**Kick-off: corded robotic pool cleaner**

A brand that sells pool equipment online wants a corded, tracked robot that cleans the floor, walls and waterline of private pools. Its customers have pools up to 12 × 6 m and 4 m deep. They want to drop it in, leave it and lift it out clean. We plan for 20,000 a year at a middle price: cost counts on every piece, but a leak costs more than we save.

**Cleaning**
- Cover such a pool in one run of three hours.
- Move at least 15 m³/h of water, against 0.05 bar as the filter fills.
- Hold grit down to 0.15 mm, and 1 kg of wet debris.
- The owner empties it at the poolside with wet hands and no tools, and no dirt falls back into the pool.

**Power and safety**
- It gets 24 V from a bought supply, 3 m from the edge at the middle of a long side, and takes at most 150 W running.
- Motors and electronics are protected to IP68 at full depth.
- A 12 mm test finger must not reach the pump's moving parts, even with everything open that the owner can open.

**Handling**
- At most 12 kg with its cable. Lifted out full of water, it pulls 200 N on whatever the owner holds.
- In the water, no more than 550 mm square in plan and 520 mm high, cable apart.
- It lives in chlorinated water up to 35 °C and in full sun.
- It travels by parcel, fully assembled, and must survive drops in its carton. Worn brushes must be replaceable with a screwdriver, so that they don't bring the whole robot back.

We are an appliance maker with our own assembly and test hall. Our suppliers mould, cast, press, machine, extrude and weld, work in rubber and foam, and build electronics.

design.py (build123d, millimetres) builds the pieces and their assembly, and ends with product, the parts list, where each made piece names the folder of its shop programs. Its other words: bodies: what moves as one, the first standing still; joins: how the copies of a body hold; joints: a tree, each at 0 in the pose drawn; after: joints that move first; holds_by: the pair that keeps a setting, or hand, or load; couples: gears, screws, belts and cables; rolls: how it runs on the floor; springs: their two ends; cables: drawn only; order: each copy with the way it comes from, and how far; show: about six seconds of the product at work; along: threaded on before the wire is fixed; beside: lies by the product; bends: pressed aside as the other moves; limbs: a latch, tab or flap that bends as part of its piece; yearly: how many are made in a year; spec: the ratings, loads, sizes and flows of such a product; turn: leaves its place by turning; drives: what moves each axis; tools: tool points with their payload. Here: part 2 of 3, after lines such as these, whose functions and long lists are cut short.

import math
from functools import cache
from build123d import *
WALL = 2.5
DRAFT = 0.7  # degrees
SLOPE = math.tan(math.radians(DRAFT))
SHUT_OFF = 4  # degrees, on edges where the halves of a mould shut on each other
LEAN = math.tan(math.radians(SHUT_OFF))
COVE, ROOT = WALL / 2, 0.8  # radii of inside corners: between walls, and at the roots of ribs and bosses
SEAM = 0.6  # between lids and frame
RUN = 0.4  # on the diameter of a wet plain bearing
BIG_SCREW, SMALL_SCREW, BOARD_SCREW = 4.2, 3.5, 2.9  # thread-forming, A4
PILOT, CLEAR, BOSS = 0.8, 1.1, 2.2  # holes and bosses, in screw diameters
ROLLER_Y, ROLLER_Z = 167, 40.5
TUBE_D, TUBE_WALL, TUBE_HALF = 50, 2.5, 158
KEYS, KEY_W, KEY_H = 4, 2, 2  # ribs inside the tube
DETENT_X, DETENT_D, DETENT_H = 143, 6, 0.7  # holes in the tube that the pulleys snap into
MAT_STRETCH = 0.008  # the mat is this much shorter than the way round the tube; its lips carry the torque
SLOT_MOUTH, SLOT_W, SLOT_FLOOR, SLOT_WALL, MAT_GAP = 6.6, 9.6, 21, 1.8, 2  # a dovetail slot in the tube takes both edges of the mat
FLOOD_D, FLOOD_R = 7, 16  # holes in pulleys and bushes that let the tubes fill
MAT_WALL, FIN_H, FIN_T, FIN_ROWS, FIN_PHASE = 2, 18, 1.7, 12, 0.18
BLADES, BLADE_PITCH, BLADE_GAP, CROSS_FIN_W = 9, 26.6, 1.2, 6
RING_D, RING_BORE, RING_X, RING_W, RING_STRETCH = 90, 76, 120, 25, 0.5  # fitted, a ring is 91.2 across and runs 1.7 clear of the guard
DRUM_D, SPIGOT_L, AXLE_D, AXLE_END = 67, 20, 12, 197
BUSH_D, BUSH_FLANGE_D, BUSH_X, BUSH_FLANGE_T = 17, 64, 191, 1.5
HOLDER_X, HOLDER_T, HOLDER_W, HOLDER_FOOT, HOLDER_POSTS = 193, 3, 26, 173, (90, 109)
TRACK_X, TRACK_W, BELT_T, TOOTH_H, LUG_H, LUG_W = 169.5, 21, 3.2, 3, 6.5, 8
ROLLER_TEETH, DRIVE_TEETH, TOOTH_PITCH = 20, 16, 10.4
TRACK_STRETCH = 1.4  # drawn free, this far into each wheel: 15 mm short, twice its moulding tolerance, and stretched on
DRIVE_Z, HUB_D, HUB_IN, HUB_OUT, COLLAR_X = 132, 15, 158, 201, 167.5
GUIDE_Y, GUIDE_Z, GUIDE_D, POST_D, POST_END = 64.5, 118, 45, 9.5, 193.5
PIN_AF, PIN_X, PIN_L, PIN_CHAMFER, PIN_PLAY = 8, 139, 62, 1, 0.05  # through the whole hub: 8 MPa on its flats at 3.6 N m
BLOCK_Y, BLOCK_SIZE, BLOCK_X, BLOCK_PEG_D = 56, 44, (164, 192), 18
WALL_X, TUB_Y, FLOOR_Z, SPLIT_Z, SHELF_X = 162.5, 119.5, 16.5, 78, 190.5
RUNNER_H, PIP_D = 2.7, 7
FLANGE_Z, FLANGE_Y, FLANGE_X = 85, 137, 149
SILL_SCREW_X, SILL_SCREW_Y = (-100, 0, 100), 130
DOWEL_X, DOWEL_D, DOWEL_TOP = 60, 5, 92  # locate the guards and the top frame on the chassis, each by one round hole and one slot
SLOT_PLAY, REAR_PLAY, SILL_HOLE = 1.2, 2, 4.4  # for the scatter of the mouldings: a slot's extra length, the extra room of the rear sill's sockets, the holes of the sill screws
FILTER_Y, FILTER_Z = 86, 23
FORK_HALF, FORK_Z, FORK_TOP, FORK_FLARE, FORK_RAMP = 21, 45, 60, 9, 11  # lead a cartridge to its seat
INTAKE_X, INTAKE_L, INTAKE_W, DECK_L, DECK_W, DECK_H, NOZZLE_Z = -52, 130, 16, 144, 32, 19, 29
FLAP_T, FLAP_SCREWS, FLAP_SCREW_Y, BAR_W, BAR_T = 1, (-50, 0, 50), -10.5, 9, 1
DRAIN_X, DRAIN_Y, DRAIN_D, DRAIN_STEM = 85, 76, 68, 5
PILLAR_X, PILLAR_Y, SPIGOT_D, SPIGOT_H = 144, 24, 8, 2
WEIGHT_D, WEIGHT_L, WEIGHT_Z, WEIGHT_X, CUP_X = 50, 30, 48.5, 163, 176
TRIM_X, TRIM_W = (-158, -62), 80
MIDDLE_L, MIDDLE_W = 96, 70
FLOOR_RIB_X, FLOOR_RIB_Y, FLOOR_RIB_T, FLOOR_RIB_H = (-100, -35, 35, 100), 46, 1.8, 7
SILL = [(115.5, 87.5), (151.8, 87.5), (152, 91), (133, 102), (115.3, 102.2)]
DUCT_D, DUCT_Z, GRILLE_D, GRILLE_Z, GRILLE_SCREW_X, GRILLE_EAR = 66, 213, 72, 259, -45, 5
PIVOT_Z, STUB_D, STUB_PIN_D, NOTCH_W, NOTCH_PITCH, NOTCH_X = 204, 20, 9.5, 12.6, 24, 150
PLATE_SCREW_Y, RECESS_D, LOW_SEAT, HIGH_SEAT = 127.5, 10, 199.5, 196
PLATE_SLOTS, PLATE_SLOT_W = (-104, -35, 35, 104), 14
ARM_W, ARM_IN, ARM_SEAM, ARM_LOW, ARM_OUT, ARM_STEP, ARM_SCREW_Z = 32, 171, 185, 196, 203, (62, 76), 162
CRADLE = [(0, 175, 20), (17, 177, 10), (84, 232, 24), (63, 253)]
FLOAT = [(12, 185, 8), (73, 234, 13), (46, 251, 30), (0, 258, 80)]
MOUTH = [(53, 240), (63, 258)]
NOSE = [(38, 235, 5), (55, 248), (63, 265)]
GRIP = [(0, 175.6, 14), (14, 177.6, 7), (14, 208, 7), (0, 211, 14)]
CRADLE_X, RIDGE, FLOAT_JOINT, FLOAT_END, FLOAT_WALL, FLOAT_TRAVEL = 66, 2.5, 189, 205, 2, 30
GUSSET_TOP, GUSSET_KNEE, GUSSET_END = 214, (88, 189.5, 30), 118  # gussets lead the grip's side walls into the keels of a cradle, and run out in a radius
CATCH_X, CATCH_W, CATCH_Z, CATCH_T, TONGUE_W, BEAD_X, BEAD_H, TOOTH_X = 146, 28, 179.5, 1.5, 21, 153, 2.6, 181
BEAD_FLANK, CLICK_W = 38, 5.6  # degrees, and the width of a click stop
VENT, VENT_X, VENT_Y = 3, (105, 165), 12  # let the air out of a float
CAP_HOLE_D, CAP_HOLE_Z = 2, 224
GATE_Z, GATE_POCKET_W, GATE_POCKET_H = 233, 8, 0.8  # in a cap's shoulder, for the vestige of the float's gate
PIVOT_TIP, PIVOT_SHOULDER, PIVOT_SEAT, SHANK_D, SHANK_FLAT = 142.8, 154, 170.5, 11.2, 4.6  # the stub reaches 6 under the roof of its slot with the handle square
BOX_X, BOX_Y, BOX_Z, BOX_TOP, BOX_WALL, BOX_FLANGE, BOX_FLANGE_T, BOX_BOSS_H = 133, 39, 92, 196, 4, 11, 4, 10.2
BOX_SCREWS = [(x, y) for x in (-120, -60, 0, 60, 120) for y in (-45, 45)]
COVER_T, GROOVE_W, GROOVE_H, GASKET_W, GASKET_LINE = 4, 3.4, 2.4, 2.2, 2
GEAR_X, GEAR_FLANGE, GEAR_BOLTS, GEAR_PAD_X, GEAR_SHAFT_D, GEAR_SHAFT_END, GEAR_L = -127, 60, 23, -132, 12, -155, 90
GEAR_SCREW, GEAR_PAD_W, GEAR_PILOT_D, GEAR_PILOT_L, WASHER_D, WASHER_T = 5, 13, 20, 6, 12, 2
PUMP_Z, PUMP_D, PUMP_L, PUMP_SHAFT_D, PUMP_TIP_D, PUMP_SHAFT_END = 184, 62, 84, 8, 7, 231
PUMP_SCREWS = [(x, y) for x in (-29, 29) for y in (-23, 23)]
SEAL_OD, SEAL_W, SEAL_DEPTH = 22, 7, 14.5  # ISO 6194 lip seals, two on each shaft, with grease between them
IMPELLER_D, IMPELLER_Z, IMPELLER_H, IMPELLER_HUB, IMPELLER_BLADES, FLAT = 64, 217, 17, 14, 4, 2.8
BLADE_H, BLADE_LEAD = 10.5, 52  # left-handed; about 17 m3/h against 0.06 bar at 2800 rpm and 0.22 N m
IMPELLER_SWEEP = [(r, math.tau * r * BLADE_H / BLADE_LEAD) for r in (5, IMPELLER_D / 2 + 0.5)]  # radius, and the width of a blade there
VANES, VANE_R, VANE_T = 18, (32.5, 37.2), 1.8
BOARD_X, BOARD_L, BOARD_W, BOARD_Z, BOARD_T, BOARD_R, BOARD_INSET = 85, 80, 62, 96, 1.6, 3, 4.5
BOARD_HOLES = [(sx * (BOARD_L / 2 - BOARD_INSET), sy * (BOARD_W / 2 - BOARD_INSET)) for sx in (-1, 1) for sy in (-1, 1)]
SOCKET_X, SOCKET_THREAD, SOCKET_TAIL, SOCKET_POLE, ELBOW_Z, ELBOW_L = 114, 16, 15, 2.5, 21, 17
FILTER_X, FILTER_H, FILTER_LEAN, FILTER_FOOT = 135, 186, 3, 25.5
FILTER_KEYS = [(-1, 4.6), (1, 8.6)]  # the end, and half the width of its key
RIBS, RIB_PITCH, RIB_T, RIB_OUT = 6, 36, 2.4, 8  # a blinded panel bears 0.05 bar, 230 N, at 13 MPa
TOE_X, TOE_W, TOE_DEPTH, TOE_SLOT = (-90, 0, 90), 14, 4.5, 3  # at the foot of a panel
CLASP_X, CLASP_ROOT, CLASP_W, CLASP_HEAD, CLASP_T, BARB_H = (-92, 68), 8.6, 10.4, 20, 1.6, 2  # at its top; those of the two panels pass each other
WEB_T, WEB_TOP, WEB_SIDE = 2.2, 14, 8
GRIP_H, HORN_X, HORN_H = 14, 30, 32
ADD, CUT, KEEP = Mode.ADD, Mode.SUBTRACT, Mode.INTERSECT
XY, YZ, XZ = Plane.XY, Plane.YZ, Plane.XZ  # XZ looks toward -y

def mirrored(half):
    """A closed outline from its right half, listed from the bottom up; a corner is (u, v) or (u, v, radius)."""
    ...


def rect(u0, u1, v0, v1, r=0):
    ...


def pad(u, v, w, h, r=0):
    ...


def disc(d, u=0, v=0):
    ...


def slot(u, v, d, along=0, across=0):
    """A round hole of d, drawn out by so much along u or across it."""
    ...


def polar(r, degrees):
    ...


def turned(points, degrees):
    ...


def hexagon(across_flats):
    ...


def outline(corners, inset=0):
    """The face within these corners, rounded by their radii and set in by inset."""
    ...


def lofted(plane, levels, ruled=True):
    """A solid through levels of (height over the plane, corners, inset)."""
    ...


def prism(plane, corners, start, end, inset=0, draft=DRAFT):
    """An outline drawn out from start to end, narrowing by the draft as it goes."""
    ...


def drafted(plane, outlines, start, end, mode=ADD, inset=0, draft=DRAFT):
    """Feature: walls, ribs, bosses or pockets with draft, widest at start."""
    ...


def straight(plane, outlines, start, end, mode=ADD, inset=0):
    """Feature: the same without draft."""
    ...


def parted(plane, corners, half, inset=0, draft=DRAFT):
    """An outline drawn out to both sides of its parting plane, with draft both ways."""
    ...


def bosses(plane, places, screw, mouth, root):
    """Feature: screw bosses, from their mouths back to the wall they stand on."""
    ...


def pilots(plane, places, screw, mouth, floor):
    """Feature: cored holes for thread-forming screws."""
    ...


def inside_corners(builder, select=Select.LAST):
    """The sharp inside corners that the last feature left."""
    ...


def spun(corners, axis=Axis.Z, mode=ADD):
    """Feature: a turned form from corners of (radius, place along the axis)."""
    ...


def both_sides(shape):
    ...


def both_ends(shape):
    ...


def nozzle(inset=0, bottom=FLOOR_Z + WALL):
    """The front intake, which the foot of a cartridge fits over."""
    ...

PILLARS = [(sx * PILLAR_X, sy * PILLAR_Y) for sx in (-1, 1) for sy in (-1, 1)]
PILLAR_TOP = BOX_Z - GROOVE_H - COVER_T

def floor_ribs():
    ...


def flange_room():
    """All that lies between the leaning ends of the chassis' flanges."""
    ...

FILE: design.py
def make_chassis():
    """The tub with its intakes, drains and track shelves."""
    tub, floor = rect(-WALL_X, WALL_X, -TUB_Y, TUB_Y, 5), FLOOR_Z + WALL
    with BuildPart() as chassis:
        drafted(XY, [tub], SPLIT_Z, FLOOR_Z)
        drafted(XY, [tub], SPLIT_Z, floor, CUT, inset=WALL)
        fillet(inside_corners(chassis), COVE)
        # flanges under the sills
        rim = [(TUB_Y - WALL, SPLIT_Z), (TUB_Y, SPLIT_Z), (TUB_Y + 0.1, FLANGE_Z - WALL, COVE), (FLANGE_Y, FLANGE_Z - WALL), (FLANGE_Y, FLANGE_Z), (TUB_Y - WALL + 0.1, FLANGE_Z)]
        add(both_ends(prism(YZ, rim, -WALL_X, WALL_X, draft=0) & flange_room()))
        # shelves that back the tracks, with tongues for the side plates
        shelf = [rect(160, SHELF_X, -114, 114, 3), *[rect(SHELF_X - 1, 195, y - PLATE_SLOT_W / 2 + 0.4, y + PLATE_SLOT_W / 2 - 0.4) for y in PLATE_SLOTS]]
        face = WALL_X - (SPLIT_Z - floor) * SLOPE
        taper = prism(XZ, [(160, FLOOR_Z), (195, FLOOR_Z), (195, floor - 35 * SLOPE), (face, floor, COVE), (face, floor + 2), (160, floor + 2)], -TUB_Y, TUB_Y, draft=0)
        add([s for corners in shelf for s in both_sides(prism(XY, corners, FLOOR_Z, floor + 2, draft=0) & taper)])
        add([s for x in (TRACK_X + 4, TRACK_X + TRACK_W - 4) for s in both_sides(prism(XY, pad(x, 0, 2, 224, 0.8), FLOOR_Z, FLOOR_Z - RUNNER_H, draft=3))])
        fillet(inside_corners(chassis), ROOT)
        drafted(XY, [disc(PIP_D)], FLOOR_Z, FLOOR_Z - RUNNER_H, draft=3)  # takes the sprue
        # bosses of the roller holders, pegs of the buoyancy blocks and cup of the trim weight
        places, pegs = [(s * y, ROLLER_Z) for s in (-1, 1) for y in HOLDER_POSTS], [(y, floor + BLOCK_SIZE / 2) for y in (-BLOCK_Y, BLOCK_Y)]
        posts = [prism(YZ, disc(BOSS * SMALL_SCREW, *p), HOLDER_FOOT, 160.5, draft=-DRAFT) for p in places] + [prism(YZ, disc(BLOCK_PEG_D, *p), 160.5, CUP_X) for p in pegs]
        add([s for post in posts for s in both_sides(post)] + [prism(YZ, disc(WEIGHT_D + 4.6, 0, WEIGHT_Z), 161.5, CUP_X)])
        fillet(inside_corners(chassis), COVE)
        add([s for p in pegs for s in both_sides(prism(YZ, disc(BLOCK_PEG_D - 4, *p), CUP_X, 162.2))], mode=CUT)
        fillet(inside_corners(chassis), COVE)
        add([s for p in places for s in both_sides(prism(YZ, disc(PILOT * SMALL_SCREW, *p), HOLDER_FOOT, 161.4, draft=0.5))], mode=CUT)
        seat = disc(WEIGHT_D + 0.2, 0, WEIGHT_Z)
        add(lofted(YZ, [(WEIGHT_X - ROOT, seat, 0), (CUP_X - 0.6, seat, -0.12), (CUP_X, seat, -0.7)]), mode=CUT)
        fillet(inside_corners(chassis), ROOT)
        drafted(YZ, [disc(WEIGHT_D / 2, 0, WEIGHT_Z)], WEIGHT_X - ROOT, WEIGHT_X, draft=30)  # holds the weight's edge off the radius
        # intakes, and pillars of the motor unit
        add(both_ends(nozzle()) + [prism(XY, disc(14, *p), PILLAR_TOP, floor, draft=-2) for p in PILLARS])
        fillet(inside_corners(chassis), COVE)
        add(both_ends(nozzle(1.9, FLOOR_Z)), mode=CUT)
        drafted(XY, [disc(9.5, *p) for p in PILLARS], PILLAR_TOP - WALL, FLOOR_Z, CUT, draft=-2)
        drafted(XY, [disc(SPIGOT_D, *p) for p in PILLARS], PILLAR_TOP, PILLAR_TOP + SPIGOT_H, draft=5)
        straight(XY, [disc(CLEAR * BIG_SCREW, *p) for p in PILLARS], PILLAR_TOP - WALL, PILLAR_TOP + SPIGOT_H, CUT)
        # ribs of the floor, ribs that carry the cartridges, and forks for their keyed ends
        ribs = [prism(XY, rib, floor, floor + FLOOR_RIB_H) for rib in floor_ribs()]
        ribs += [s for x in (-FILTER_X + 5, 35, FILTER_X - 5) for s in both_ends(prism(XY, pad(x, -FILTER_Y, 2, 46), floor, FILTER_Z))]
        add(ribs)
        fillet(inside_corners(chassis), ROOT)
        forks = []
        for side, half in FILTER_KEYS:
            fork = prism(XY, pad(side * (FILTER_X + 4), 0, 2.4, 2 * FORK_HALF + 1), floor, FORK_TOP, draft=0.5)
            notch = mirrored([(half + 0.3, FILTER_Z + 10, COVE), (half + 0.5, FORK_Z), (half + FORK_FLARE, FORK_TOP)])
            ramp = [(FILTER_X + 0.2, floor), (WALL_X, floor), (WALL_X, SPLIT_Z), (FILTER_X + FORK_RAMP, SPLIT_Z), (FILTER_X + 0.6, FORK_TOP + 2)]
            rails = [prism(XY, rect(side * FILTER_X, side * (WALL_X - 1.5), y - 1.2, y + 1.2), floor, SPLIT_Z - 1, draft=0.5) & prism(XZ, [(side * x, z) for x, z in ramp], -30, 30, draft=0)
                     for y in (-FORK_HALF, FORK_HALF)]
            forks += [s for rib in (fork - prism(YZ, notch, -WALL_X, WALL_X, draft=0), *rails) for s in both_ends(rib.translate((0, -FILTER_Y, 0)))]
        add(forks)
        fillet(inside_corners(chassis).filter_by(lambda edge: edge.center().Z < FORK_TOP - 1), ROOT)
        # drains
        for s in (-1, 1):
            holes = [disc(15, s * DRAIN_X + u, -s * DRAIN_Y + v) for u, v in (polar(19, 60 * k) for k in range(6))]
            straight(XY, [*holes, disc(DRAIN_STEM, s * DRAIN_X, -s * DRAIN_Y)], FLOOR_Z, floor, CUT)
        # rim
        straight(XY, [rect(-170, 170, -4, 4)], SPLIT_Z - 0.5, SPLIT_Z, CUT)  # clears the gates of the top frame
        for start, low, high in ((FLANGE_X - 1, SPLIT_Z - 0.5, FLANGE_Z - 0.1), (FLANGE_X + 0.2, FLANGE_Z - 0.5, SILL[0][1] - 0.2)):  # close the corners
            straight(XY, [rect(s * start, s * (WALL_X - WALL - 0.3), t * (TUB_Y - WALL + 0.2), t * (TUB_Y - 0.6)) for s in (-1, 1) for t in (-1, 1)], low, high)
        straight(XY, [hole for x in SILL_SCREW_X for hole in (disc(SILL_HOLE, x, -SILL_SCREW_Y), slot(x, SILL_SCREW_Y, SILL_HOLE, across=SLOT_PLAY))], SPLIT_Z, FLANGE_Z, CUT)
        dowels = [disc(DOWEL_D, x, y) for x in (-DOWEL_X, DOWEL_X) for y in (-SILL_SCREW_Y, SILL_SCREW_Y)]
        add([lofted(XY, [(FLANGE_Z, dowel, 0), (DOWEL_TOP - 1, dowel, 0.06), (DOWEL_TOP, dowel, 0.7)]) for dowel in dowels])
    return chassis.part


def make_trim_weight():
    with BuildPart() as weight:
        straight(YZ, [disc(WEIGHT_D)], 0, WEIGHT_L)
    return weight.part


def trim_float_rooms():
    """Notches for the two left pillars and grooves for the floor's ribs, clear of the radii at their feet."""
    low, top = FLOOR_Z + WALL, PILLAR_TOP - 0.3
    notches = [prism(XY, rect(TRIM_X[0] - 10, x + 7.2, y - 7.2, y + 7.2, 7.1), top, low, draft=-3) for x, y in PILLARS if x < 0]
    return notches + [prism(XY, rib, low, low + FLOOR_RIB_H + 0.5, -ROOT, 3) for rib in floor_ribs()]


def make_trim_float():
    """Closed-cell foam under the motor unit."""
    with BuildPart() as block:
        drafted(XY, [rect(*TRIM_X, -TRIM_W / 2, TRIM_W / 2, 5)], FLOOR_Z + WALL, PILLAR_TOP - 0.3, draft=1)
        add(trim_float_rooms(), mode=CUT)
    return block.part


def make_middle_float():
    """Closed-cell foam under the middle of the motor unit: 0.43 litre, which lifts 0.36 kg and leaves the robot level."""
    with BuildPart() as block:
        drafted(XY, [pad(0, 0, MIDDLE_L, MIDDLE_W, 5)], FLOOR_Z + WALL, PILLAR_TOP - 0.3, draft=1)
        add(trim_float_rooms(), mode=CUT)
    return block.part


def make_check_flap():
    with BuildPart() as flap:
        straight(XY, [pad(0, 0, DECK_L - 4, DECK_W - 2, 3)], 0, FLAP_T)
        straight(XY, [disc(3.2, x, FLAP_SCREW_Y) for x in FLAP_SCREWS], 0, FLAP_T, CUT)
    return flap.part


def make_flap_bar():
    with BuildPart() as bar:
        straight(XY, [pad(0, 0, INTAKE_L, BAR_W, 1)], 0, BAR_T)
        straight(XY, [disc(3.2, x) for x in FLAP_SCREWS], 0, BAR_T, CUT)
    return bar.part


def make_drain_membrane():
    """An umbrella valve under the floor: suction shuts it, the water inside opens it in air."""
    stem = DRAIN_STEM / 2 - 0.05
    with BuildPart() as membrane:
        spun([(0, -2.5), (8, -2.5), (DRAIN_D / 2, -1), (DRAIN_D / 2, 0), (stem, 0), (stem, WALL), (stem + 0.8, WALL), (stem + 0.8, WALL + 0.6), (1.2, WALL + 3.2), (0, WALL + 3.2)])
    return membrane.part


# ---------------------------------------------------------------- tracks and rollers
ROLLER_PITCH_R, DRIVE_PITCH_R = (teeth * TOOTH_PITCH / math.tau for teeth in (ROLLER_TEETH, DRIVE_TEETH))
GUIDE_PITCH_R = GUIDE_D / 2 + LUG_H + BELT_T / 2
WHEELS = [(y, z, r - math.copysign(TRACK_STRETCH, r)) for y, z, r in (
    (ROLLER_Y, ROLLER_Z, ROLLER_PITCH_R), (GUIDE_Y, GUIDE_Z, -GUIDE_PITCH_R), (0, DRIVE_Z, DRIVE_PITCH_R),
    (-GUIDE_Y, GUIDE_Z, -GUIDE_PITCH_R), (-ROLLER_Y, ROLLER_Z, ROLLER_PITCH_R))]  # a negative radius bends the track backward
FLOOD_HOLES = [disc(FLOOD_D, *polar(FLOOD_R, 60 * k)) for k in range(6)]


@cache
def track_spans():
    """For each wheel: the straight that leads to it, its heading, and the angle that the track then wraps."""
    lines = []
    for (y0, z0, r0), (y1, z1, r1) in zip(WHEELS[-1:] + WHEELS, WHEELS):
        apart = math.hypot(y1 - y0, z1 - z0)
        lines.append((math.sqrt(apart ** 2 - (r0 - r1) ** 2), math.atan2(z1 - z0, y1 - y0) + math.asin((r0 - r1) / apart)))
    wraps = [math.copysign((math.copysign(1, r) * (b[1] - a[1])) % math.tau, r) for (_, _, r), a, b in zip(WHEELS, lines, lines[1:] + lines)]
    return [(*line, wrap) for line, wrap in zip(lines, wraps)]


TRACK_L = sum(length + wrap * r for (length, _, wrap), (_, _, r) in zip(track_spans(), WHEELS))
TRACK_LUGS = round((TRACK_L + TRACK_STRETCH * sum(abs(wrap) for *_, wrap in track_spans())) / TOOTH_PITCH / 2)  # the pitch is the pulleys' once it is stretched
TRACK_PITCH = TRACK_L / TRACK_LUGS / 2


def track_point(way, out=0, along=0):
    """The (y, z) so far along the track's pitch line, moved outward and onward from there."""
    for (length, heading, wrap), (y, z, r) in zip(track_spans(), WHEELS):
        way -= length
        if way <= wrap * r + 1e-6:
            a, along = heading + max(way, 0) / r, along + min(way, 0)
            return y + (r + out) * math.sin(a) + along * math.cos(a), z - (r + out) * math.cos(a) + along * math.sin(a)
        way -= wrap * r


def track_wraps():
    """For each wheel, how far along the track it is met and left."""
    way, wraps = 0, []
    for (length, _, wrap), (_, _, r) in zip(track_spans(), WHEELS):
        wraps.append((way + length, way + length + wrap * r))
        way = wraps[-1][1]
    return wraps


def mesh_angle(wheel):
    """The turn about x that lays a pulley's first groove on a tooth of the track."""
    y, z = track_point(round(sum(track_wraps()[wheel]) / 2 / TRACK_PITCH) * TRACK_PITCH)
    return math.degrees(math.atan2(z - WHEELS[wheel][1], y - WHEELS[wheel][0]))


def make_track():
    """Hard rubber, 90 Shore A, without cords."""
    def loop(out):
        edges, last = [], track_point(0, out)
        for met, left in track_wraps():
            a, b, c = (track_point(way, out) for way in (met, (met + left) / 2, left))
            edges += [Edge.make_line(last, a), Edge.make_three_point_arc(a, b, c)]
            last = c
        return YZ * Face(Wire(edges))

    def block(way, shape):
        return [(*track_point(way, out, along), *r) for along, out, *r in mirrored(shape)]

    def station(way):
        at = Vector(0, *track_point(way))
        return Plane(at, x_dir=(1, 0, 0), z_dir=Vector(0, *track_point(way, 1)) - at).location
    with BuildPart() as lug:
        straight(YZ, [mirrored([(2.4, 0.5), (LUG_W / 2, BELT_T / 2 + LUG_H, 1.4)])], 0, TRACK_W)
        straight(XZ, [[(0, 0), (TRACK_W, 0), (TRACK_W, BELT_T / 2 + LUG_H + 0.01, 3), (0, BELT_T / 2 + LUG_H + 0.01, 3)]], -LUG_W, LUG_W, KEEP)
    with BuildPart() as track:
        extrude(loop(BELT_T / 2) - loop(-BELT_T / 2), TRACK_W, dir=(1, 0, 0))
        straight(YZ, [block(k * TRACK_PITCH, [(1.4, -BELT_T / 2 - TOOTH_H), (2.6, -0.5)]) for k in range(2 * TRACK_LUGS)], 0, TRACK_W)
        add([station(2 * k * TRACK_PITCH) * lug.part for k in range(TRACK_LUGS)])
    return track.part


def toothed(teeth, pitch_r, radius=0):
    """The rim of a pulley, with its first groove on +u."""
    top = pitch_r - BELT_T / 2 - 0.1
    root = top - TOOTH_H - 0.3
    groove = [(math.sqrt(top ** 2 - 9), -3), (root, -1.8, radius), (root, 1.8, radius), (math.sqrt(top ** 2 - 9), 3)]
    return [p for k in range(teeth) for p in turned(groove, 360 * k / teeth)], root


def make_roller_pulley():
    rim, root = toothed(ROLLER_TEETH, ROLLER_PITCH_R)
    spigot, web, teeth_x = TUBE_D / 2 - TUBE_WALL, TUBE_HALF + WALL, TRACK_X - 0.5
    with BuildPart() as pulley:
        spun([(0, TUBE_HALF), (DRUM_D / 2, TUBE_HALF), (DRUM_D / 2 - 0.2, teeth_x, 1), (0, teeth_x)], Axis.X)
        drafted(YZ, [rim], teeth_x, BUSH_X - 0.3, draft=0.5)
        drafted(YZ, [disc(2 * root - 4.2)], BUSH_X, web, CUT)
        spun([(root - 0.4, TUBE_HALF), (DRUM_D / 2 - 2, TUBE_HALF), (DRUM_D / 2 - 2.3, teeth_x - 2.2, 1), (root - 0.2, teeth_x - 2.2, 1)], Axis.X, CUT)
        # axle and ribs
        spun([(0, web), (AXLE_D / 2 + 1.2, web), (AXLE_D / 2 + 0.8, BUSH_X - 0.3), (AXLE_D / 2, BUSH_X - 0.3), (AXLE_D / 2 - 0.06, AXLE_END - 0.6), (AXLE_D / 2 - 0.6, AXLE_END), (0, AXLE_END)], Axis.X)
        fillet(inside_corners(pulley, Select.ALL).filter_by_position(Axis.X, web - 0.1, web + 0.1), COVE)
        drafted(YZ, [turned(rect(5, root - 1.6, -1, 1), 60 * k + 30) for k in range(6)], web, BUSH_X - 6, draft=0.5)
        fillet(inside_corners(pulley).filter_by_position(Axis.X, TUBE_HALF, BUSH_X - 7), ROOT)
        drafted(YZ, [disc(AXLE_D - 3.5)], TUBE_HALF, AXLE_END - WALL, CUT)
        drafted(YZ, FLOOD_HOLES, web, TUBE_HALF, CUT)
        # spigot, slotted for the ribs of the tube
        start = TUBE_HALF - SPIGOT_L
        spun([(spigot - 2.3, TUBE_HALF), (spigot - 2.05, start), (spigot - 0.9, start), (spigot - 0.28, start + 1.2), (spigot - 0.05, TUBE_HALF)], Axis.X)
        drafted(YZ, [turned(rect(spigot - 4, spigot + 1, -KEY_W / 2 - 0.25, KEY_W / 2 + 0.25), 360 * (k + 0.5) / KEYS) for k in range(KEYS)], start, TUBE_HALF, CUT, draft=0.5)
        drafted(YZ, [pad(spigot, 0, 8, SLOT_W + 2 * SLOT_WALL + 0.9)], start, TUBE_HALF, CUT, draft=0.5)
        for s in (-1, 1):
            barb = [(DETENT_X - 2, s * (spigot - 1)), (DETENT_X - 2, s * (spigot - 0.3)), (DETENT_X + 1, s * (spigot + DETENT_H)), (DETENT_X + 2.2, s * (spigot + DETENT_H)), (DETENT_X + 2.2, s * (spigot - 1))]
            straight(XZ, [barb], -1.8, 1.8)
    return pulley.part


def dovetail():
    """The slot of a roller tube, on +u."""
    return turned(mirrored([(SLOT_W / 2, SLOT_FLOOR, 0.5), (SLOT_MOUTH / 2, TUBE_D / 2 + 0.5)]), -90)


def mat_gap():
    """The room between the two edges of a mat."""
    return prism(XZ, rect(-TUBE_HALF - 1, TUBE_HALF + 1, -MAT_GAP / 2, MAT_GAP / 2), -SLOT_FLOOR, -TUBE_D, draft=-2)


def tube_section():
    with BuildSketch() as section:
        Circle(TUBE_D / 2)
        Circle(TUBE_D / 2 - TUBE_WALL, mode=CUT)
        with PolarLocations(TUBE_D / 2 - TUBE_WALL - KEY_H / 2 + 0.25, KEYS, 180 / KEYS):
            Rectangle(KEY_H + 0.5, KEY_W)
        add(outline(rect(SLOT_FLOOR - SLOT_WALL, TUBE_D / 2 - TUBE_WALL, -SLOT_W / 2 - SLOT_WALL, SLOT_W / 2 + SLOT_WALL)))
        add(outline(dovetail()), mode=CUT)
    return section.sketch


def make_roller_tube():
    with BuildPart() as tube:
        extrude(YZ * tube_section(), TUBE_HALF, both=True)
        straight(XY, [disc(DETENT_D, x) for x in (-DETENT_X, DETENT_X)], -TUBE_D, TUBE_D, CUT)
    return tube.part


def make_brush_mat():
    """Stretched round the tube, it hooks into the dovetail by a lip on each edge."""
    base, field = TUBE_D / 2 + MAT_WALL, BLADES * BLADE_PITCH / 2
    tip, ring_out = base + FIN_H - 0.2, RING_X + RING_W + 0.5

    def blade(x0, x1, height):
        return prism(XZ, rect(x0, x1, -FIN_T / 2 - 0.1, FIN_T / 2 + 0.1), 1 - base, -height, draft=0.5)
    ends = both_sides(blade(ring_out, TUBE_HALF - 1, tip))
    blades = [blade(x + BLADE_GAP / 2, x + BLADE_PITCH - BLADE_GAP / 2, tip) for x in (k * BLADE_PITCH - field for k in range(BLADES))]
    carriers = both_sides(blade(RING_X + 1, RING_X + RING_W - 1, RING_BORE / 2 + RING_STRETCH))  # under the rings
    crosses = [prism(XZ, pad((k + 0.5) * BLADE_PITCH / 2 - field, 0, FIN_T + 0.2, CROSS_FIN_W), 1 - base, 1.2 - tip, draft=0.5) for k in range(2 * BLADES)]
    end = TUBE_HALF - 0.5
    with BuildPart() as mat:
        spun(rect(TUBE_D / 2 * (1 - MAT_STRETCH), base, -end, end), Axis.X)
        straight(YZ, [dovetail()], -end, end, inset=0.03)
        add(mat_gap(), mode=CUT)
        step = 360 / FIN_ROWS
        add([fin.rotate(Axis.X, step * (k + shift)) for k in range(FIN_ROWS) for row, shift in ((blades + carriers + ends, FIN_PHASE), (crosses + ends, FIN_PHASE + 0.5)) for fin in row])
    return mat.part


def make_climbing_ring():
    """Open-cell PVA foam, which soaks full."""
    with BuildPart() as ring:
        with BuildSketch(YZ):
            Circle(RING_D / 2)
            Circle(RING_BORE / 2, mode=CUT)
        extrude(amount=RING_W)
    return ring.part


def make_roller_bush():
    """The roller's plain bearing; its flange keeps the track on the pulley."""
    bore, face = (AXLE_D + RUN) / 2, BUSH_X + BUSH_FLANGE_T
    with BuildPart() as bush:
        spun([(bore + 0.5, BUSH_X), (BUSH_FLANGE_D / 2, BUSH_X), (BUSH_FLANGE_D / 2 - 0.05, face), (BUSH_D / 2 + 2, face), (BUSH_D / 2 + 2, HOLDER_X), (BUSH_D / 2, HOLDER_X),
              (BUSH_D / 2 - 0.05, AXLE_END - 0.5), (BUSH_D / 2 - 0.5, AXLE_END), (bore - 0.06, AXLE_END), (bore, BUSH_X + 0.5)], Axis.X)
        drafted(YZ, FLOOD_HOLES, face, BUSH_X, CUT)
    return bush.part


def make_roller_holder():
    """An arm with a C-shaped clip, drawn about the roller's axis and reaching back along -y."""
    top, posts = HOLDER_X + HOLDER_T, [(y - ROLLER_Y, 0) for y in HOLDER_POSTS]
    screw = (PLATE_SCREW_Y - ROLLER_Y, 0)
    with BuildPart() as holder:
        straight(YZ, [[(posts[0][0] - 8, -8, 7), (-20, -HOLDER_W / 2, 30), (7, -HOLDER_W / 2, 5), (7, HOLDER_W / 2, 5), (-20, HOLDER_W / 2, 30), (posts[0][0] - 8, 8, 7)]], HOLDER_X, top)
        throat = BUSH_D / 2 - 0.5
        straight(YZ, [disc(BUSH_D + 0.1), [(0, -throat), (4, -throat), (8, -throat - 2), (8, throat + 2), (4, throat), (0, throat)], rect(-22, 0, -1.5, 1.5, 1.4)], HOLDER_X, top, CUT)
        drafted(YZ, [disc(13.5, *p) for p in posts], HOLDER_X, HOLDER_FOOT - 3)
        drafted(YZ, [rect(posts[0][0], screw[0], -1, 1)], HOLDER_X, HOLDER_FOOT + 6, draft=0.5)
        drafted(YZ, [disc(8.6, *p) for p in posts], top, HOLDER_FOOT + WALL, CUT)
        drafted(YZ, [disc(BOSS * SMALL_SCREW + 0.4, *p) for p in posts], HOLDER_FOOT - 3, HOLDER_FOOT, CUT)
        straight(YZ, [disc(CLEAR * SMALL_SCREW, *p) for p in posts], HOLDER_FOOT, HOLDER_FOOT + WALL, CUT)
        bosses(YZ, [screw], BIG_SCREW, 182, HOLDER_X)
        straight(YZ, [disc(BOSS * BIG_SCREW, *screw)], top, LOW_SEAT - WALL)
        pilots(YZ, [screw], BIG_SCREW, LOW_SEAT - WALL, 182)
    return holder.part


def make_centre_pulley():
    """Drawn about its own axis, for the side at +x."""
    rim, root = toothed(DRIVE_TEETH, DRIVE_PITCH_R, ROOT)
    inner, outer = COLLAR_X + 0.5, POST_END - 0.5
    with BuildPart() as pulley:
        drafted(YZ, [rim], inner, outer, draft=0.5)
        drafted(YZ, [disc(2 * root - 4.4)], outer, inner + WALL, CUT, draft=1)
        r = HUB_D / 2
        spun([(0, HUB_IN), (r - 0.6, HUB_IN), (r - 0.1, HUB_IN + 0.6), (r, inner), (r, inner + WALL), (r - 0.35, HUB_OUT - 0.6), (r - 0.8, HUB_OUT), (0, HUB_OUT)], Axis.X)
        fillet(inside_corners(pulley, Select.ALL).filter_by_position(Axis.X, inner + 1, outer), COVE)
        drafted(YZ, [turned(rect(6, root - 1.8, -1, 1), 45 * k) for k in range(8)], inner + WALL, outer - 4, draft=0.5)
        fillet(inside_corners(pulley), ROOT)
        socket = hexagon(PIN_AF + PIN_PLAY)
        add(lofted(YZ, [(HUB_IN, socket, -0.4), (HUB_IN + 1, socket, 0), (HUB_OUT, socket, 0)]), mode=CUT)
    return pulley.part


def make_guide_wheel():
    inner, outer, r, bore = COLLAR_X + 0.5, POST_END - 0.5, GUIDE_D / 2, (POST_D + RUN) / 2 - 0.05
    with BuildPart() as wheel:
        spun([(bore + 0.4, inner), (r + 0.02, inner), (r - 0.33, outer), (r - 2.2, outer), (r - 2.55, inner + WALL, COVE), (bore + 2.6, inner + WALL, COVE), (bore + 2.2, outer), (bore - 0.32, outer), (bore, inner + 0.5)], Axis.X)
        drafted(YZ, [turned(rect(bore + 1.5, r - 1.5, -0.9, 0.9), 60 * k) for k in range(6)], inner + WALL, outer - 5, draft=0.5)
        fillet(inside_corners(wheel), ROOT)
    return wheel.part


def make_drive_pin():
    """Stainless hexagon bar from the gearmotor's socket through the pulley, kept in by the side plate."""
    flat, corner = PIN_AF / 2 - 0.3, PIN_AF / 2 - 0.3 + PIN_CHAMFER
    with BuildPart() as pin:
        straight(XY, [hexagon(PIN_AF)], 0, PIN_L)
        spun([(0, 0), (flat, 0), (corner, PIN_CHAMFER), (corner, PIN_L - PIN_CHAMFER), (flat, PIN_L), (0, PIN_L)], mode=KEEP)
    return pin.part


def make_buoyancy_block():
    with BuildPart() as block:
        drafted(YZ, [pad(0, 0, BLOCK_SIZE - 0.2, BLOCK_SIZE - 0.2, 4)], *BLOCK_X, draft=1.5)
        drafted(YZ, [disc(BLOCK_PEG_D - 0.4)], BLOCK_X[0], 178, CUT)
    return block.part


# ---------------------------------------------------------------- handle
def float_way(start, end, gap=SEAM):
    """The room that a float slides in, with the open mouth of its cradle."""
    inset = (ARM_SEAM - start) * math.tan(math.radians(0.55))
    return [prism(YZ, mirrored(corners), start, end, inset - gap, 0.55) for corners in (FLOAT, MOUTH)]


def ridged(x, way, inset=0):
    """All that lies inside a float's end, which stands out in a ridge at x."""
    fall = RIDGE * 80 / 74
    return prism(XY, [(x - way * fall, -80), (x, 0), (x - way * fall, 80), (x - way * 170, 80), (x - way * 170, -80)], 160, 270, inset, 0)


def over_gussets(inset=0):
    """All that lies over the gussets of a cradle, to which the float's inner end is bevelled."""
    knee = Vector(GUSSET_KNEE[:2])
    high, low = (knee + (Vector(end) - knee) * 4.5 for end in ((CRADLE_X + WALL, GUSSET_TOP), (GUSSET_END, FLOAT[0][1])))
    return prism(XZ, [(high.X, high.Y), GUSSET_KNEE, (low.X, low.Y), (low.X, high.Y)], -100, 100, inset, 0)


def arm_outline(top=182):
    """An arm seen from the side, round about its pivot."""
    return rect(-ARM_W / 2, ARM_W / 2, -ARM_W / 2 - 2, top + 12, ARM_W / 2 - 1)

def arm_body(wall=0):
    """The inner half of an arm, with the gusset that runs under the cradle."""
    corners = [(ARM_IN, -40), (200, -40), (200, 188), (90, 188), (102, 174.2, 12), (ARM_IN, 173, 32)]
    rows = [(ARM_W / 2, 5), (ARM_W / 2 - 1.5, 2.2), (ARM_W / 2 - 6, 0.4), (0, 0)]
    rows = [(-y, inset) for y, inset in rows] + rows[-2::-1]
    return lofted(XZ, [(y * (1 - 2 * wall / ARM_W + 0.04 * bool(wall)), corners, inset + wall - 0.3 * wall * inset / 5) for y, inset in rows])


def pivot_shank(end, inset=0, draft=DRAFT):
    """The shank of a handle pivot, with its flat."""
    return prism(YZ, disc(SHANK_D), PIVOT_SEAT, end, inset, draft) & prism(YZ, rect(-9, 9, -9, SHANK_FLAT), PIVOT_SEAT, end, inset, draft)


def make_handle():
    with BuildPart() as half:
        # arm
        add(arm_body() & prism(YZ, arm_outline(), ARM_SEAM, 80, -0.01, 0))
        hollow = mirrored([arm_outline()[1], (ARM_W / 2, CRADLE[1][1] + 1.9, WALL + COVE + 0.5)])  # rounded under the cradle
        add(arm_body(WALL) & prism(YZ, hollow, ARM_SEAM, 110, WALL - 0.2), mode=CUT)
        # cradle and grip
        add(prism(YZ, mirrored(CRADLE), CRADLE_X - 1, ARM_SEAM, draft=0) & ridged(CRADLE_X, -1))
        straight(YZ, [mirrored(GRIP)], 0, CRADLE_X + 3)
        add(lofted(YZ, [(CRADLE_X - 5, mirrored(GRIP), 0.2), (CRADLE_X - 1, mirrored(GRIP), -0.8), (CRADLE_X + 2, mirrored(GRIP), -3.5)]) & prism(YZ, mirrored(CRADLE), 0, 80, 0.3, 0))
        room = prism(YZ, mirrored(CRADLE), ARM_SEAM, CRADLE_X, 2.2, 0.55) & ridged(CRADLE_X, -1, WALL)
        ribs = [prism(YZ, rect(y - 1.6, y + 1.6, 170, GUSSET_TOP + 1), CRADLE_X, ARM_SEAM, draft=0.5) for y in (-34, 34)]  # guide the float
        keels = [prism(YZ, rect(s * 12.2, s * 15.2, 170, GUSSET_TOP + 1), CRADLE_X, CATCH_X - 0.2, draft=0.5) for s in (-1, 1)]  # stop the catch
        add(room - prism(YZ, mirrored(MOUTH), CRADLE_X, ARM_SEAM, -1.8, 0) - ribs - keels, mode=CUT)
        fillet(inside_corners(half).filter_by_position(Axis.X, CRADLE_X, CATCH_X - 1), ROOT)
        add([way & ridged(CRADLE_X, -1, WALL) & over_gussets() for way in float_way(ARM_SEAM, CRADLE_X)], mode=CUT)
        straight(YZ, [mirrored(NOSE)], CRADLE_X - 2, CRADLE_X + RIDGE + WALL + 1, CUT, inset=-SEAM)
        add(prism(YZ, mirrored(GRIP), CRADLE_X + 5, 0, 2.2, 0.6) & prism(YZ, mirrored(CRADLE), ARM_SEAM, 0, 2.3, 0.55), mode=CUT)
        straight(XY, [rect(CATCH_X - 0.2, ARM_SEAM, -CATCH_W / 2 - 0.2, CATCH_W / 2 + 0.2)], CATCH_Z, 184, CUT)
        # socket of the pivot, and the boss of the upper screw
        straight(YZ, [disc(STUB_D + 0.6)], PIVOT_SEAT, ARM_IN + 1.5)
        r, face = SHANK_D / 2 + 2.75, ARM_IN + WALL
        spun([(0, face - 0.5), (r + 2, face - 0.5), (r + 2, face - 0.1), (r, face + 0.4, COVE), (r - 0.15, ARM_SEAM), (0, ARM_SEAM)], Axis.X)
        add(pivot_shank(ARM_SEAM, -0.05, -DRAFT), mode=CUT)
        add(prism(YZ, disc(BOSS * BIG_SCREW, 0, ARM_SCREW_Z), ARM_SEAM, 150, draft=-DRAFT) & arm_body(1))
        pilots(YZ, [(0, ARM_SCREW_Z)], BIG_SCREW, ARM_SEAM, 167)
    with BuildPart() as handle:
        add(both_sides(half.part))
        # knurl of the grip
        dots = [(5 * k + 2.5 * (row % 2), 185.5 + 3 * row) for row in range(6) for k in range(-11, 12 - row % 2)]
        add([lofted(XZ, [(s * 13.8, turned(pad(0, 0, 2.6, 2.6), 45), 0), (s * 14.45, turned(pad(0, 0, 1, 1), 45), 0)]).translate((x, 0, z)) for x, z in dots for s in (-1, 1)])
    return handle.part


def cover_skin(wall=0):
    """The outer half of an arm, with the open-topped collar that the float slides through."""
    def section(x):
        return [(ARM_SEAM - 5, -ARM_W / 2 - 0.1), (x - 4, -ARM_W / 2 + 0.2, 5), (x, -ARM_W / 2 + 6, 5), (x, ARM_W / 2 - 6, 5), (x - 4, ARM_W / 2 - 0.2, 5), (ARM_SEAM - 5, ARM_W / 2 + 0.1)]
    with BuildPart() as skin:
        add(lofted(XY, [(z, section(x), wall) for z, x in ((-2, ARM_LOW), (ARM_STEP[0], ARM_LOW), (ARM_STEP[1], ARM_OUT), (192, ARM_OUT))]))
        foot = (XY.offset(-2) * outline(section(ARM_LOW), wall)) & prism(XY, rect(170, 210, 0, 20), -5, 5, draft=0)
        revolve(foot, Axis((0, 0, -2), (1, 0, 0)), -180)
        rows = ((ARM_SEAM - 5, -0.08), (ARM_OUT - 5, 0.2), (ARM_OUT - 1.6 - 0.6 * wall, 1.6), (ARM_OUT - wall, 4))
        add(lofted(YZ, [(x, mirrored(CRADLE), inset + wall * (1 - 0.15 * inset)) for x, inset in rows]))
        split(bisect_by=YZ.offset(ARM_SEAM - bool(wall)))
    return skin.part


def make_arm_cover():
    places = [(0, 0), (0, ARM_SCREW_Z)]
    with BuildPart() as cover:
        add(cover_skin())
        add(cover_skin(2.2), mode=CUT)
        add(float_way(ARM_OUT + 1, ARM_SEAM - 1), mode=CUT)
        for place, face in zip(places, (ARM_LOW, ARM_OUT)):
            drafted(YZ, [disc(RECESS_D + 3.5, *place)], face - 1.5, ARM_SEAM)
            drafted(YZ, [disc(RECESS_D - 0.5, *place)], face, ARM_SEAM + WALL, CUT, draft=1)
        straight(YZ, [disc(CLEAR * BIG_SCREW, *p) for p in places], ARM_SEAM, ARM_SEAM + WALL, CUT)
        drafted(YZ, [rect(-6, 6, CATCH_Z + 3, CATCH_Z + 4.6)], ARM_OUT - 1.5, ARM_SEAM, draft=0.5)  # stops the catch
    return cover.part


def make_handle_pivot():
    """The stub that rides in the slot, and the pin that lies in a notch of the latch."""
    r, pin = STUB_D / 2, STUB_PIN_D / 2
    with BuildPart() as pivot:
        spun([(0, PIVOT_TIP), (pin - 1.1, PIVOT_TIP), (pin - 0.15, PIVOT_TIP + 1), (pin, PIVOT_SHOULDER), (r - 0.8, PIVOT_SHOULDER), (r - 0.2, PIVOT_SHOULDER + 0.6), (r, PIVOT_SEAT), (0, PIVOT_SEAT)], Axis.X)
        spun([(SHANK_D / 2, PIVOT_SEAT), (SHANK_D / 2 + 0.1, PIVOT_SHOULDER + WALL), (r - 2.2, PIVOT_SHOULDER + WALL), (r - 2.05, PIVOT_SEAT)], Axis.X, CUT)
        add(pivot_shank(ARM_SEAM - 0.5))
        pilots(YZ, [(0, 0)], BIG_SCREW, ARM_SEAM - 0.5, PIVOT_SEAT - 4)
        drafted(YZ, [disc(STUB_PIN_D - 2 * WALL)], PIVOT_TIP, PIVOT_SEAT - 4 - WALL, CUT)
    return pivot.part


def float_body(inset=0, end=FLOAT_JOINT):
    return prism(YZ, mirrored(FLOAT), end, CRADLE_X - 1, inset + (ARM_SEAM - end) * math.tan(math.radians(0.55)), 0.55)


def thumb_scoop(x, way, inset=0):
    """The dent at each end of a float's top."""
    def dent(half, floor):
        return mirrored([(half, floor, half * 0.7), (half + 9, 268)])
    return lofted(YZ, [(x + way * 2, dent(11, 247), -inset), (x - way * 9, dent(10, 249), -inset), (x - way * (12.5 + 0.5 * inset), dent(7, 259), -inset)])


def float_slots():
    """The slot that ends a float's travel, and its three click stops."""
    return [rect(TOOTH_X - 0.8 - FLOAT_TRAVEL, TOOTH_X + 1, -2.7, 2.7), *[pad(BEAD_X - k * FLOAT_TRAVEL / 2, 0, CLICK_W, 11) for k in range(3)]]


def float_vents():
    return [pad(x, y, VENT, VENT) for x in VENT_X for y in (-VENT_Y, VENT_Y)]


def make_float():
    with BuildPart() as shell:
        add(float_body() & ridged(CRADLE_X + WALL + 0.1, -1) & over_gussets(SEAM))
        add(float_body(0.05) & ridged(CRADLE_X, -1) & prism(YZ, mirrored(NOSE), CRADLE_X - 1, CRADLE_X + 10, draft=0))
        add(thumb_scoop(CRADLE_X + 6, -1).fuse(prism(YZ, mirrored([(11.5, 246.8, 8), (20.5, 268)]), CRADLE_X - 1, CRADLE_X + 4.2, draft=0)), mode=CUT)
        dent = prism(YZ, mirrored([(11.5, 246.8, 8), (20.5, 268)]), CRADLE_X, CRADLE_X + 21, -FLOAT_WALL, 1)
        add((float_body(FLOAT_WALL, FLOAT_JOINT + 1) & ridged(CRADLE_X + WALL, -1, FLOAT_WALL) & over_gussets(SEAM + FLOAT_WALL)) - dent, mode=CUT)
        fillet(inside_corners(shell).filter_by(lambda edge: edge.center().X < (GUSSET_END if edge.center().Z < GUSSET_TOP else CRADLE_X + 10)), FLOAT_WALL / 2)
        straight(XY, float_slots(), 183, 189, CUT)
        straight(XY, float_vents(), 250, 260, CUT)
    return shell.part


def gate_pocket():
    """Across the wall at the front of a float."""
    return pad(outline(mirrored(FLOAT)).bounding_box().min.X, GATE_Z, 2 * FLOAT_WALL, GATE_POCKET_W)


def make_float_cap():
    shape, lap = mirrored(FLOAT), (ARM_SEAM - FLOAT_JOINT) * math.tan(math.radians(0.55))
    with BuildPart() as cap:
        add(prism(YZ, shape, FLOAT_JOINT, FLOAT_END, lap) & ridged(FLOAT_END + 0.5, 1))  # a flat band between two facets
        straight(YZ, [shape], FLOAT_JOINT - 3, FLOAT_JOINT, inset=FLOAT_WALL + 0.1)
        add(thumb_scoop(FLOAT_END, 1), mode=CUT)
        with BuildPart(mode=CUT) as room:
            add(prism(YZ, shape, FLOAT_JOINT - 3, FLOAT_END - FLOAT_WALL, FLOAT_WALL + 1.6) & ridged(FLOAT_END + 0.5, 1, FLOAT_WALL))
            fillet(room.edges().filter_by(lambda edge: edge.center().X > FLOAT_END - 5 and abs(edge.tangent_at(0.5).Z) < 0.999), FLOAT_WALL / 2)
            add(thumb_scoop(FLOAT_END, 1, FLOAT_WALL), mode=CUT)
        drafted(YZ, [gate_pocket()], FLOAT_JOINT, FLOAT_JOINT + GATE_POCKET_H, CUT, draft=SHUT_OFF)
        straight(YZ, [disc(CAP_HOLE_D, 0, CAP_HOLE_Z)], FLOAT_JOINT, FLOAT_END + 1, CUT)
    return cap.part


def make_float_core():
    """Closed-cell foam."""
    with BuildPart() as core:
        drafted(YZ, [mirrored([(13, 185.8, 8), *FLOAT[1:]])], FLOAT_JOINT - 3.2, CRADLE_X + 21.2, inset=FLOAT_WALL + 0.3)
        add(over_gussets(SEAM + FLOAT_WALL + 0.3), mode=KEEP)
    return core.part


def make_float_catch():
    """A tongue that clicks into the float, and the tooth that stops it."""
    top, half, tongue = FLOAT[0][1] - SEAM, CATCH_W / 2, TONGUE_W / 2
    foot = 0.4 + BEAD_H / math.tan(math.radians(BEAD_FLANK))
    with BuildPart() as catch:
        straight(XY, [rect(CATCH_X, ARM_SEAM - 0.2, -half, half)], top - CATCH_T, top)
        drafted(XY, [rect(CATCH_X, ARM_SEAM - 0.2, s * half, s * (half - CATCH_T)) for s in (-1, 1)], top - CATCH_T, CATCH_Z)
        straight(XY, [[(x, s * y) for s in (-1, 1) for x, y in [(BEAD_X - foot - 1.5, tongue + 1.6), (TOOTH_X - 5, tongue + 1.6), (TOOTH_X - 5, tongue), (BEAD_X - foot, tongue)][::-s]]], top - 2, top, CUT)
        straight(XZ, [[(BEAD_X - foot, top), (BEAD_X + foot, top), (BEAD_X + 0.4, top + BEAD_H), (BEAD_X - 0.4, top + BEAD_H)]], -5, 5)
        drafted(XY, [pad(TOOTH_X, 0, 1.6, 5)], top, top + 3.2)
    return catch.part


# ---------------------------------------------------------------- motor unit
BOX_OUTLINE = rect(-BOX_X, BOX_X, -BOX_Y, BOX_Y, 9)
BOX_ROOF = BOX_TOP - BOX_WALL
GEAR_SCREWS = [(sy * GEAR_BOLTS, DRIVE_Z + sz * GEAR_BOLTS) for sy in (-1, 1) for sz in (-1, 1)]
SEAL_X, SEAL_Z = -BOX_X - 2.5 - SEAL_DEPTH, BOX_TOP - 0.5 + SEAL_DEPTH  # the wet ends of the two seats


def box_flange():
    """The outline that box and cover share, with an ear at each end over two pillars."""
    x, y, ear = BOX_X + BOX_FLANGE, BOX_Y + BOX_FLANGE, PILLAR_X + 6.5
    half = [(x - 8, -y, 8), (ear, -PILLAR_Y - 7, 6), (ear, PILLAR_Y + 7, 6), (x - 8, y, 8)]
    return mirrored(half)


def make_motor_box():
    with BuildPart() as box:
        drafted(XY, [BOX_OUTLINE], BOX_Z, BOX_TOP)
        drafted(XY, [box_flange()], BOX_Z, BOX_Z + BOX_FLANGE_T, draft=1)
        fillet(inside_corners(box), COVE)
        drafted(XY, [disc(BOSS * SMALL_SCREW, *p) for p in BOX_SCREWS] + [disc(BOSS * BIG_SCREW, *p) for p in PILLARS], BOX_Z + 2, BOX_Z + BOX_BOSS_H)
        fillet(inside_corners(box), ROOT)
        # seats of the seals, and spot faces for the gearmotor's screws
        add([prism(XY, disc(SEAL_OD + 6), BOX_TOP - 1, SEAL_Z), prism(YZ, disc(SEAL_OD + 6, 0, DRIVE_Z), -BOX_X + 2, SEAL_X)])
        fillet(inside_corners(box), BOX_WALL / 2)
        drafted(XY, [turned(rect(*VANE_R, -VANE_T / 2, VANE_T / 2), 360 * k / VANES) for k in range(VANES)], BOX_TOP - 1, DUCT_Z - 2)  # keep fingers from the impeller
        straight(YZ, [disc(WASHER_D + 0.6, *p) for p in GEAR_SCREWS], -BOX_X - 1, GEAR_PAD_X, CUT)
        drafted(XY, [BOX_OUTLINE], BOX_Z, BOX_ROOF, CUT, inset=BOX_WALL)
        fillet(inside_corners(box), BOX_WALL / 2)
        low, high, corner = DRIVE_Z - GEAR_FLANGE / 2, DRIVE_Z + GEAR_FLANGE / 2, DRIVE_Z + GEAR_FLANGE / 2 - 6
        for s in (-1, 1):  # solid pads that the gearmotor is drawn against, and ribs beside its flange that take its torque
            pad_outline = rect(1.5 - BOX_X, GEAR_X, s * GEAR_BOLTS - GEAR_PAD_W / 2 - 0.8, s * GEAR_BOLTS + GEAR_PAD_W / 2 + 0.8)
            add(prism(XY, pad_outline, BOX_ROOF + 1, low, (high - BOX_ROOF - 1) * math.tan(math.radians(0.5)), 0.5))
            for y in (s * GEAR_BOLTS + k * (GEAR_PAD_W / 2 - 2) for k in (-1, 1)):  # two narrow lands stand square on each drafted pad, and run out into it at the top of the flange
                straight(YZ, [[(y - 0.6, low + 2), (y + 0.6, low + 2), (y + 1.2, high), (y - 1.2, high)]], 2.5 - BOX_X, GEAR_X)
            rib = rect(GEAR_X + 4.5, GEAR_X + 7.5, s * (GEAR_FLANGE / 2 + 0.05), s * (BOX_Y - 2.5))
            add(prism(XY, rib, BOX_ROOF + 1, low + 6, (corner - BOX_ROOF - 1) * math.tan(math.radians(0.5)), 0.5))
            fillet(inside_corners(box).filter_by(lambda edge: edge.length > GEAR_FLANGE and edge.center().X > GEAR_X + 6), COVE)
        bosses(XY, PUMP_SCREWS, BIG_SCREW, PUMP_Z, BOX_ROOF)
        fillet(inside_corners(box), COVE)
        drafted(XY, [disc(29)], BOX_ROOF, PUMP_Z + 1)
        fillet(inside_corners(box), COVE)
        drafted(XY, [disc(24.2)], PUMP_Z + 1, BOX_ROOF, CUT, draft=0.5)  # pilot of the pump motor
        pilots(XY, PUMP_SCREWS, BIG_SCREW, PUMP_Z, BOX_ROOF + 1.6)
        pilots(XY, BOX_SCREWS, SMALL_SCREW, BOX_Z, BOX_Z + BOX_BOSS_H)
        pilots(XY, PILLARS, BIG_SCREW, BOX_Z, BOX_Z + BOX_BOSS_H)
        bore = [(0, SEAL_DEPTH + 8), (GEAR_PILOT_D / 2, SEAL_DEPTH + 8), (GEAR_PILOT_D / 2, SEAL_DEPTH), (SEAL_OD / 2 - 0.125, SEAL_DEPTH), (SEAL_OD / 2, 0.8), (SEAL_OD / 2 + 0.4, 0), (0, 0)]
        spun([(r, SEAL_Z - depth) for r, depth in bore], mode=CUT)
        revolve(XZ * outline([(SEAL_X + depth, DRIVE_Z + r) for r, depth in bore]), Axis((0, 0, DRIVE_Z), (1, 0, 0)), mode=CUT)
        straight(YZ, [disc(CLEAR * GEAR_SCREW, *p) for p in GEAR_SCREWS], GEAR_PAD_X, GEAR_X, CUT)
        drafted(XY, [disc(SOCKET_THREAD + 0.3, SOCKET_X)], BOX_ROOF, BOX_TOP, CUT)  # M16 bulkhead socket
    return box.part


def make_box_cover():
    top = PILLAR_TOP + COVER_T
    with BuildPart() as cover:
        straight(XY, [box_flange()], PILLAR_TOP, top)
        for side in (-1, 1):  # the two walls of the gasket's groove
            near, far = (GASKET_LINE + side * (GROOVE_W / 2 + step) for step in (0, 2))
            add(prism(XY, BOX_OUTLINE, top, BOX_Z, min(near, far), 0) - prism(XY, BOX_OUTLINE, top, BOX_Z, max(near, far), 0))
        add(prism(XY, BOX_OUTLINE, BOX_Z, BOX_Z + 3, BOX_WALL + 0.1, 4) - prism(XY, BOX_OUTLINE, BOX_Z, BOX_Z + 3, GASKET_LINE + GROOVE_W / 2 + 2, -1))  # pilots the box
        straight(XY, [disc(7, *p) for p in BOX_SCREWS] + [disc(9, *p) for p in PILLARS], top, BOX_Z)
        drafted(XY, [disc(SPIGOT_D + 0.1, *p) for p in PILLARS], PILLAR_TOP, PILLAR_TOP + SPIGOT_H + 0.2, CUT, draft=1)
        straight(XY, [disc(CLEAR * SMALL_SCREW, *p) for p in BOX_SCREWS] + [disc(CLEAR * BIG_SCREW, *p) for p in PILLARS], PILLAR_TOP, BOX_Z, CUT)
        places = [(BOARD_X + u, v) for u, v in BOARD_HOLES]
        bosses(XY, places, BOARD_SCREW, BOARD_Z, top)
        pilots(XY, places, BOARD_SCREW, BOARD_Z, PILLAR_TOP + 2)
    return cover.part


def make_box_gasket():
    """Drawn free; the flange squeezes it by a fifth."""
    with BuildPart() as gasket:
        straight(XY, [BOX_OUTLINE], 0, GROOVE_H * 1.25, inset=GASKET_LINE - GASKET_W / 2)
        straight(XY, [BOX_OUTLINE], 0, GROOVE_H * 1.25, CUT, inset=GASKET_LINE + GASKET_W / 2)
    return gasket.part


def under_blades():
    """The room under each blade of the impeller; it leans behind the blade and runs out beyond its tip."""
    def section(sweep):
        edge, top = sweep / 2 + 0.3, BLADE_H - 0.5
        return [(sweep / 2, 0), (-edge - top * LEAN, 0), (-edge, top), (sweep * (0.5 - top / BLADE_H), top)]
    rows = [(r, section(sweep), 0) for r, sweep in IMPELLER_SWEEP]
    wedge = lofted(YZ, [*rows, (rows[-1][0] + 3, [(u, v / 20) for u, v in rows[-1][1]], 0)])
    return [wedge.rotate(Axis.Z, 360 * k / IMPELLER_BLADES) for k in range(IMPELLER_BLADES)]


def make_impeller():
    """Turns anticlockwise, seen from above, which throws the water upward and keeps its screw tight."""
    def blade(r, sweep):
        """The section of a blade at one radius: its chord climbs over this width."""
        half, across, up = sweep / 2, math.hypot(sweep, BLADE_H) / BLADE_H, math.hypot(sweep, BLADE_H) / sweep
        return [(half, 0), (half - across, 0), (-half, BLADE_H - up), (-half, BLADE_H), (across - half, BLADE_H), (half, up)]
    bore = PUMP_SHAFT_END - IMPELLER_Z
    with BuildPart() as impeller:
        one = lofted(YZ, [(r, blade(r, sweep), 0) for r, sweep in IMPELLER_SWEEP])
        add([one.rotate(Axis.Z, 360 * k / IMPELLER_BLADES) for k in range(IMPELLER_BLADES)])
        straight(XY, [disc(IMPELLER_D)], 0, IMPELLER_H, KEEP)
        drafted(XY, [disc(IMPELLER_HUB)], 0, IMPELLER_H)
        add([room & prism(XY, disc(IMPELLER_HUB + 0.1), 0, IMPELLER_H, draft=-DRAFT) for room in under_blades()])
        add(prism(XY, disc(PUMP_TIP_D + 0.35), 0, bore, draft=0.5) & prism(XY, rect(-6, FLAT + 0.2, -6, 6), 0, bore, draft=0.5), mode=CUT)
        straight(XY, [disc(4.4)], bore, IMPELLER_H, CUT)
    return impeller.part


def make_control_board():
    with BuildPart() as board:
        with BuildSketch():
            RectangleRounded(BOARD_L, BOARD_W, BOARD_R)
            with Locations(*BOARD_HOLES):
                Circle(1.6, mode=CUT)
        extrude(amount=BOARD_T)
    return board.part


# ---------------------------------------------------------------- filters
FILTER_TOP = FILTER_FOOT - FILTER_H * math.tan(math.radians(FILTER_LEAN))
FILTER_OUTLINE = rect(-FILTER_X, FILTER_X, 0, FILTER_H, 6)
INTAKE_SLOT = pad(INTAKE_X, 4, INTAKE_L, INTAKE_W, 2)
FLAP_PLACES = [(INTAKE_X + x, FLAP_SCREW_Y) for x in FLAP_SCREWS]
PANEL_H, PANEL_INSET, PANEL_RIM_T = FILTER_H / math.cos(math.radians(FILTER_LEAN)), WALL + 0.3, 2
PANEL_OUTLINE = rect(-FILTER_X, FILTER_X, 0, PANEL_H, 6)
RIB_X = [(k - (RIBS - 1) / 2) * RIB_PITCH for k in range(RIBS)]
TOE_SLOTS = [pad(x, s * (FILTER_FOOT - TOE_DEPTH), TOE_W + 1, TOE_SLOT) for x in TOE_X for s in (-1, 1)]
TOE_WINDOWS = [rect(x - TOE_W / 2 - 0.5, x + TOE_W / 2 + 0.5, -1, PANEL_INSET) for x in TOE_X]
PANEL_FACE = Plane((0, -FILTER_FOOT, 0), x_dir=(1, 0, 0), z_dir=(0, -1, math.tan(math.radians(FILTER_LEAN))))


def make_cartridge():
    """An open frame, wider at its foot; a filter panel closes each side, and the check flap on its deck keeps the dirt in when it is lifted out."""
    with BuildPart() as frame:
        add(parted(XZ, FILTER_OUTLINE, FILTER_FOOT, draft=0.5))
        add(parted(XZ, FILTER_OUTLINE, FILTER_FOOT, WALL + 0.2, -0.5), mode=CUT)
        straight(YZ, [mirrored([(FILTER_FOOT, 0), (FILTER_TOP, FILTER_H)])], -FILTER_X, FILTER_X, KEEP)
        web = parted(XZ, FILTER_OUTLINE, WEB_T / 2, 1.5)  # keeps the top from bowing under the grip
        add(web - parted(XZ, rect(WEB_SIDE - FILTER_X, FILTER_X - WEB_SIDE, WEB_SIDE, FILTER_H - WALL - WEB_TOP, 2), WEB_T / 2, draft=-1))
        add(parted(XZ, rect(INTAKE_X - DECK_L / 2, INTAKE_X + DECK_L / 2, 1, DECK_H), DECK_W / 2, draft=0.55))
        drafted(XY, [pad(INTAKE_X, 0, DECK_L - 2 * WALL, DECK_W - 2 * WALL, 2)], DECK_H - WALL, -1, CUT, draft=-1)
        straight(XY, [INTAKE_SLOT], DECK_H - WALL, DECK_H + 1, CUT)
        bosses(XY, FLAP_PLACES, BOARD_SCREW, DECK_H - 8.5, DECK_H - 1)
        straight(XY, [disc(PILOT * BOARD_SCREW, *p) for p in FLAP_PLACES], DECK_H - 8.5, DECK_H + 1, CUT)
        # slots for the toes of the panels, and a barb for each shoulder of their clasps
        straight(XY, TOE_SLOTS, -1, 4, CUT)
        barb = [(0, FILTER_H - 1), (0, FILTER_H + BARB_H), (-1, FILTER_H + BARB_H - 0.05), (-6.5, FILTER_H - 0.2), (-6.5, FILTER_H - 1)]
        spans = [(x + s * (CLASP_W / 2 + 0.3), x + s * CLASP_HEAD / 2) for x in CLASP_X for s in (-1, 1)]
        add([s for span in spans for s in both_ends(prism(YZ, barb, *span, draft=0) & prism(XZ, rect(*span, FILTER_H - 2, FILTER_H + 3), 0, 7))])
        # grip with two horns that the shut lid holds down, and the two unlike keys
        add(parted(XZ, mirrored([(HORN_X + 10, FILTER_H - 1), (HORN_X + 5, FILTER_H + HORN_H, 1.5), (HORN_X - 5, FILTER_H + HORN_H, 1.5), (HORN_X - 8, FILTER_H + GRIP_H, 3)]), 1.5, draft=2))
        for side, half in FILTER_KEYS:
            add(parted(XZ, rect(side * (FILTER_X - 1), side * (FILTER_X + 8), 14, 14 + WALL), half, draft=0.5))
    return frame.part


def clasp_line(depth):
    """The height, on a panel, of a clasp's underside so far behind the panel's face: it rises by the draft, leans from its shoulder on, and ends in a finger tab."""
    return PANEL_H + 0.85 + depth * SLOPE + LEAN * max(depth - FILTER_TOP - 0.1, 0) + 0.7 * max(depth - FILTER_TOP - 4, 0)
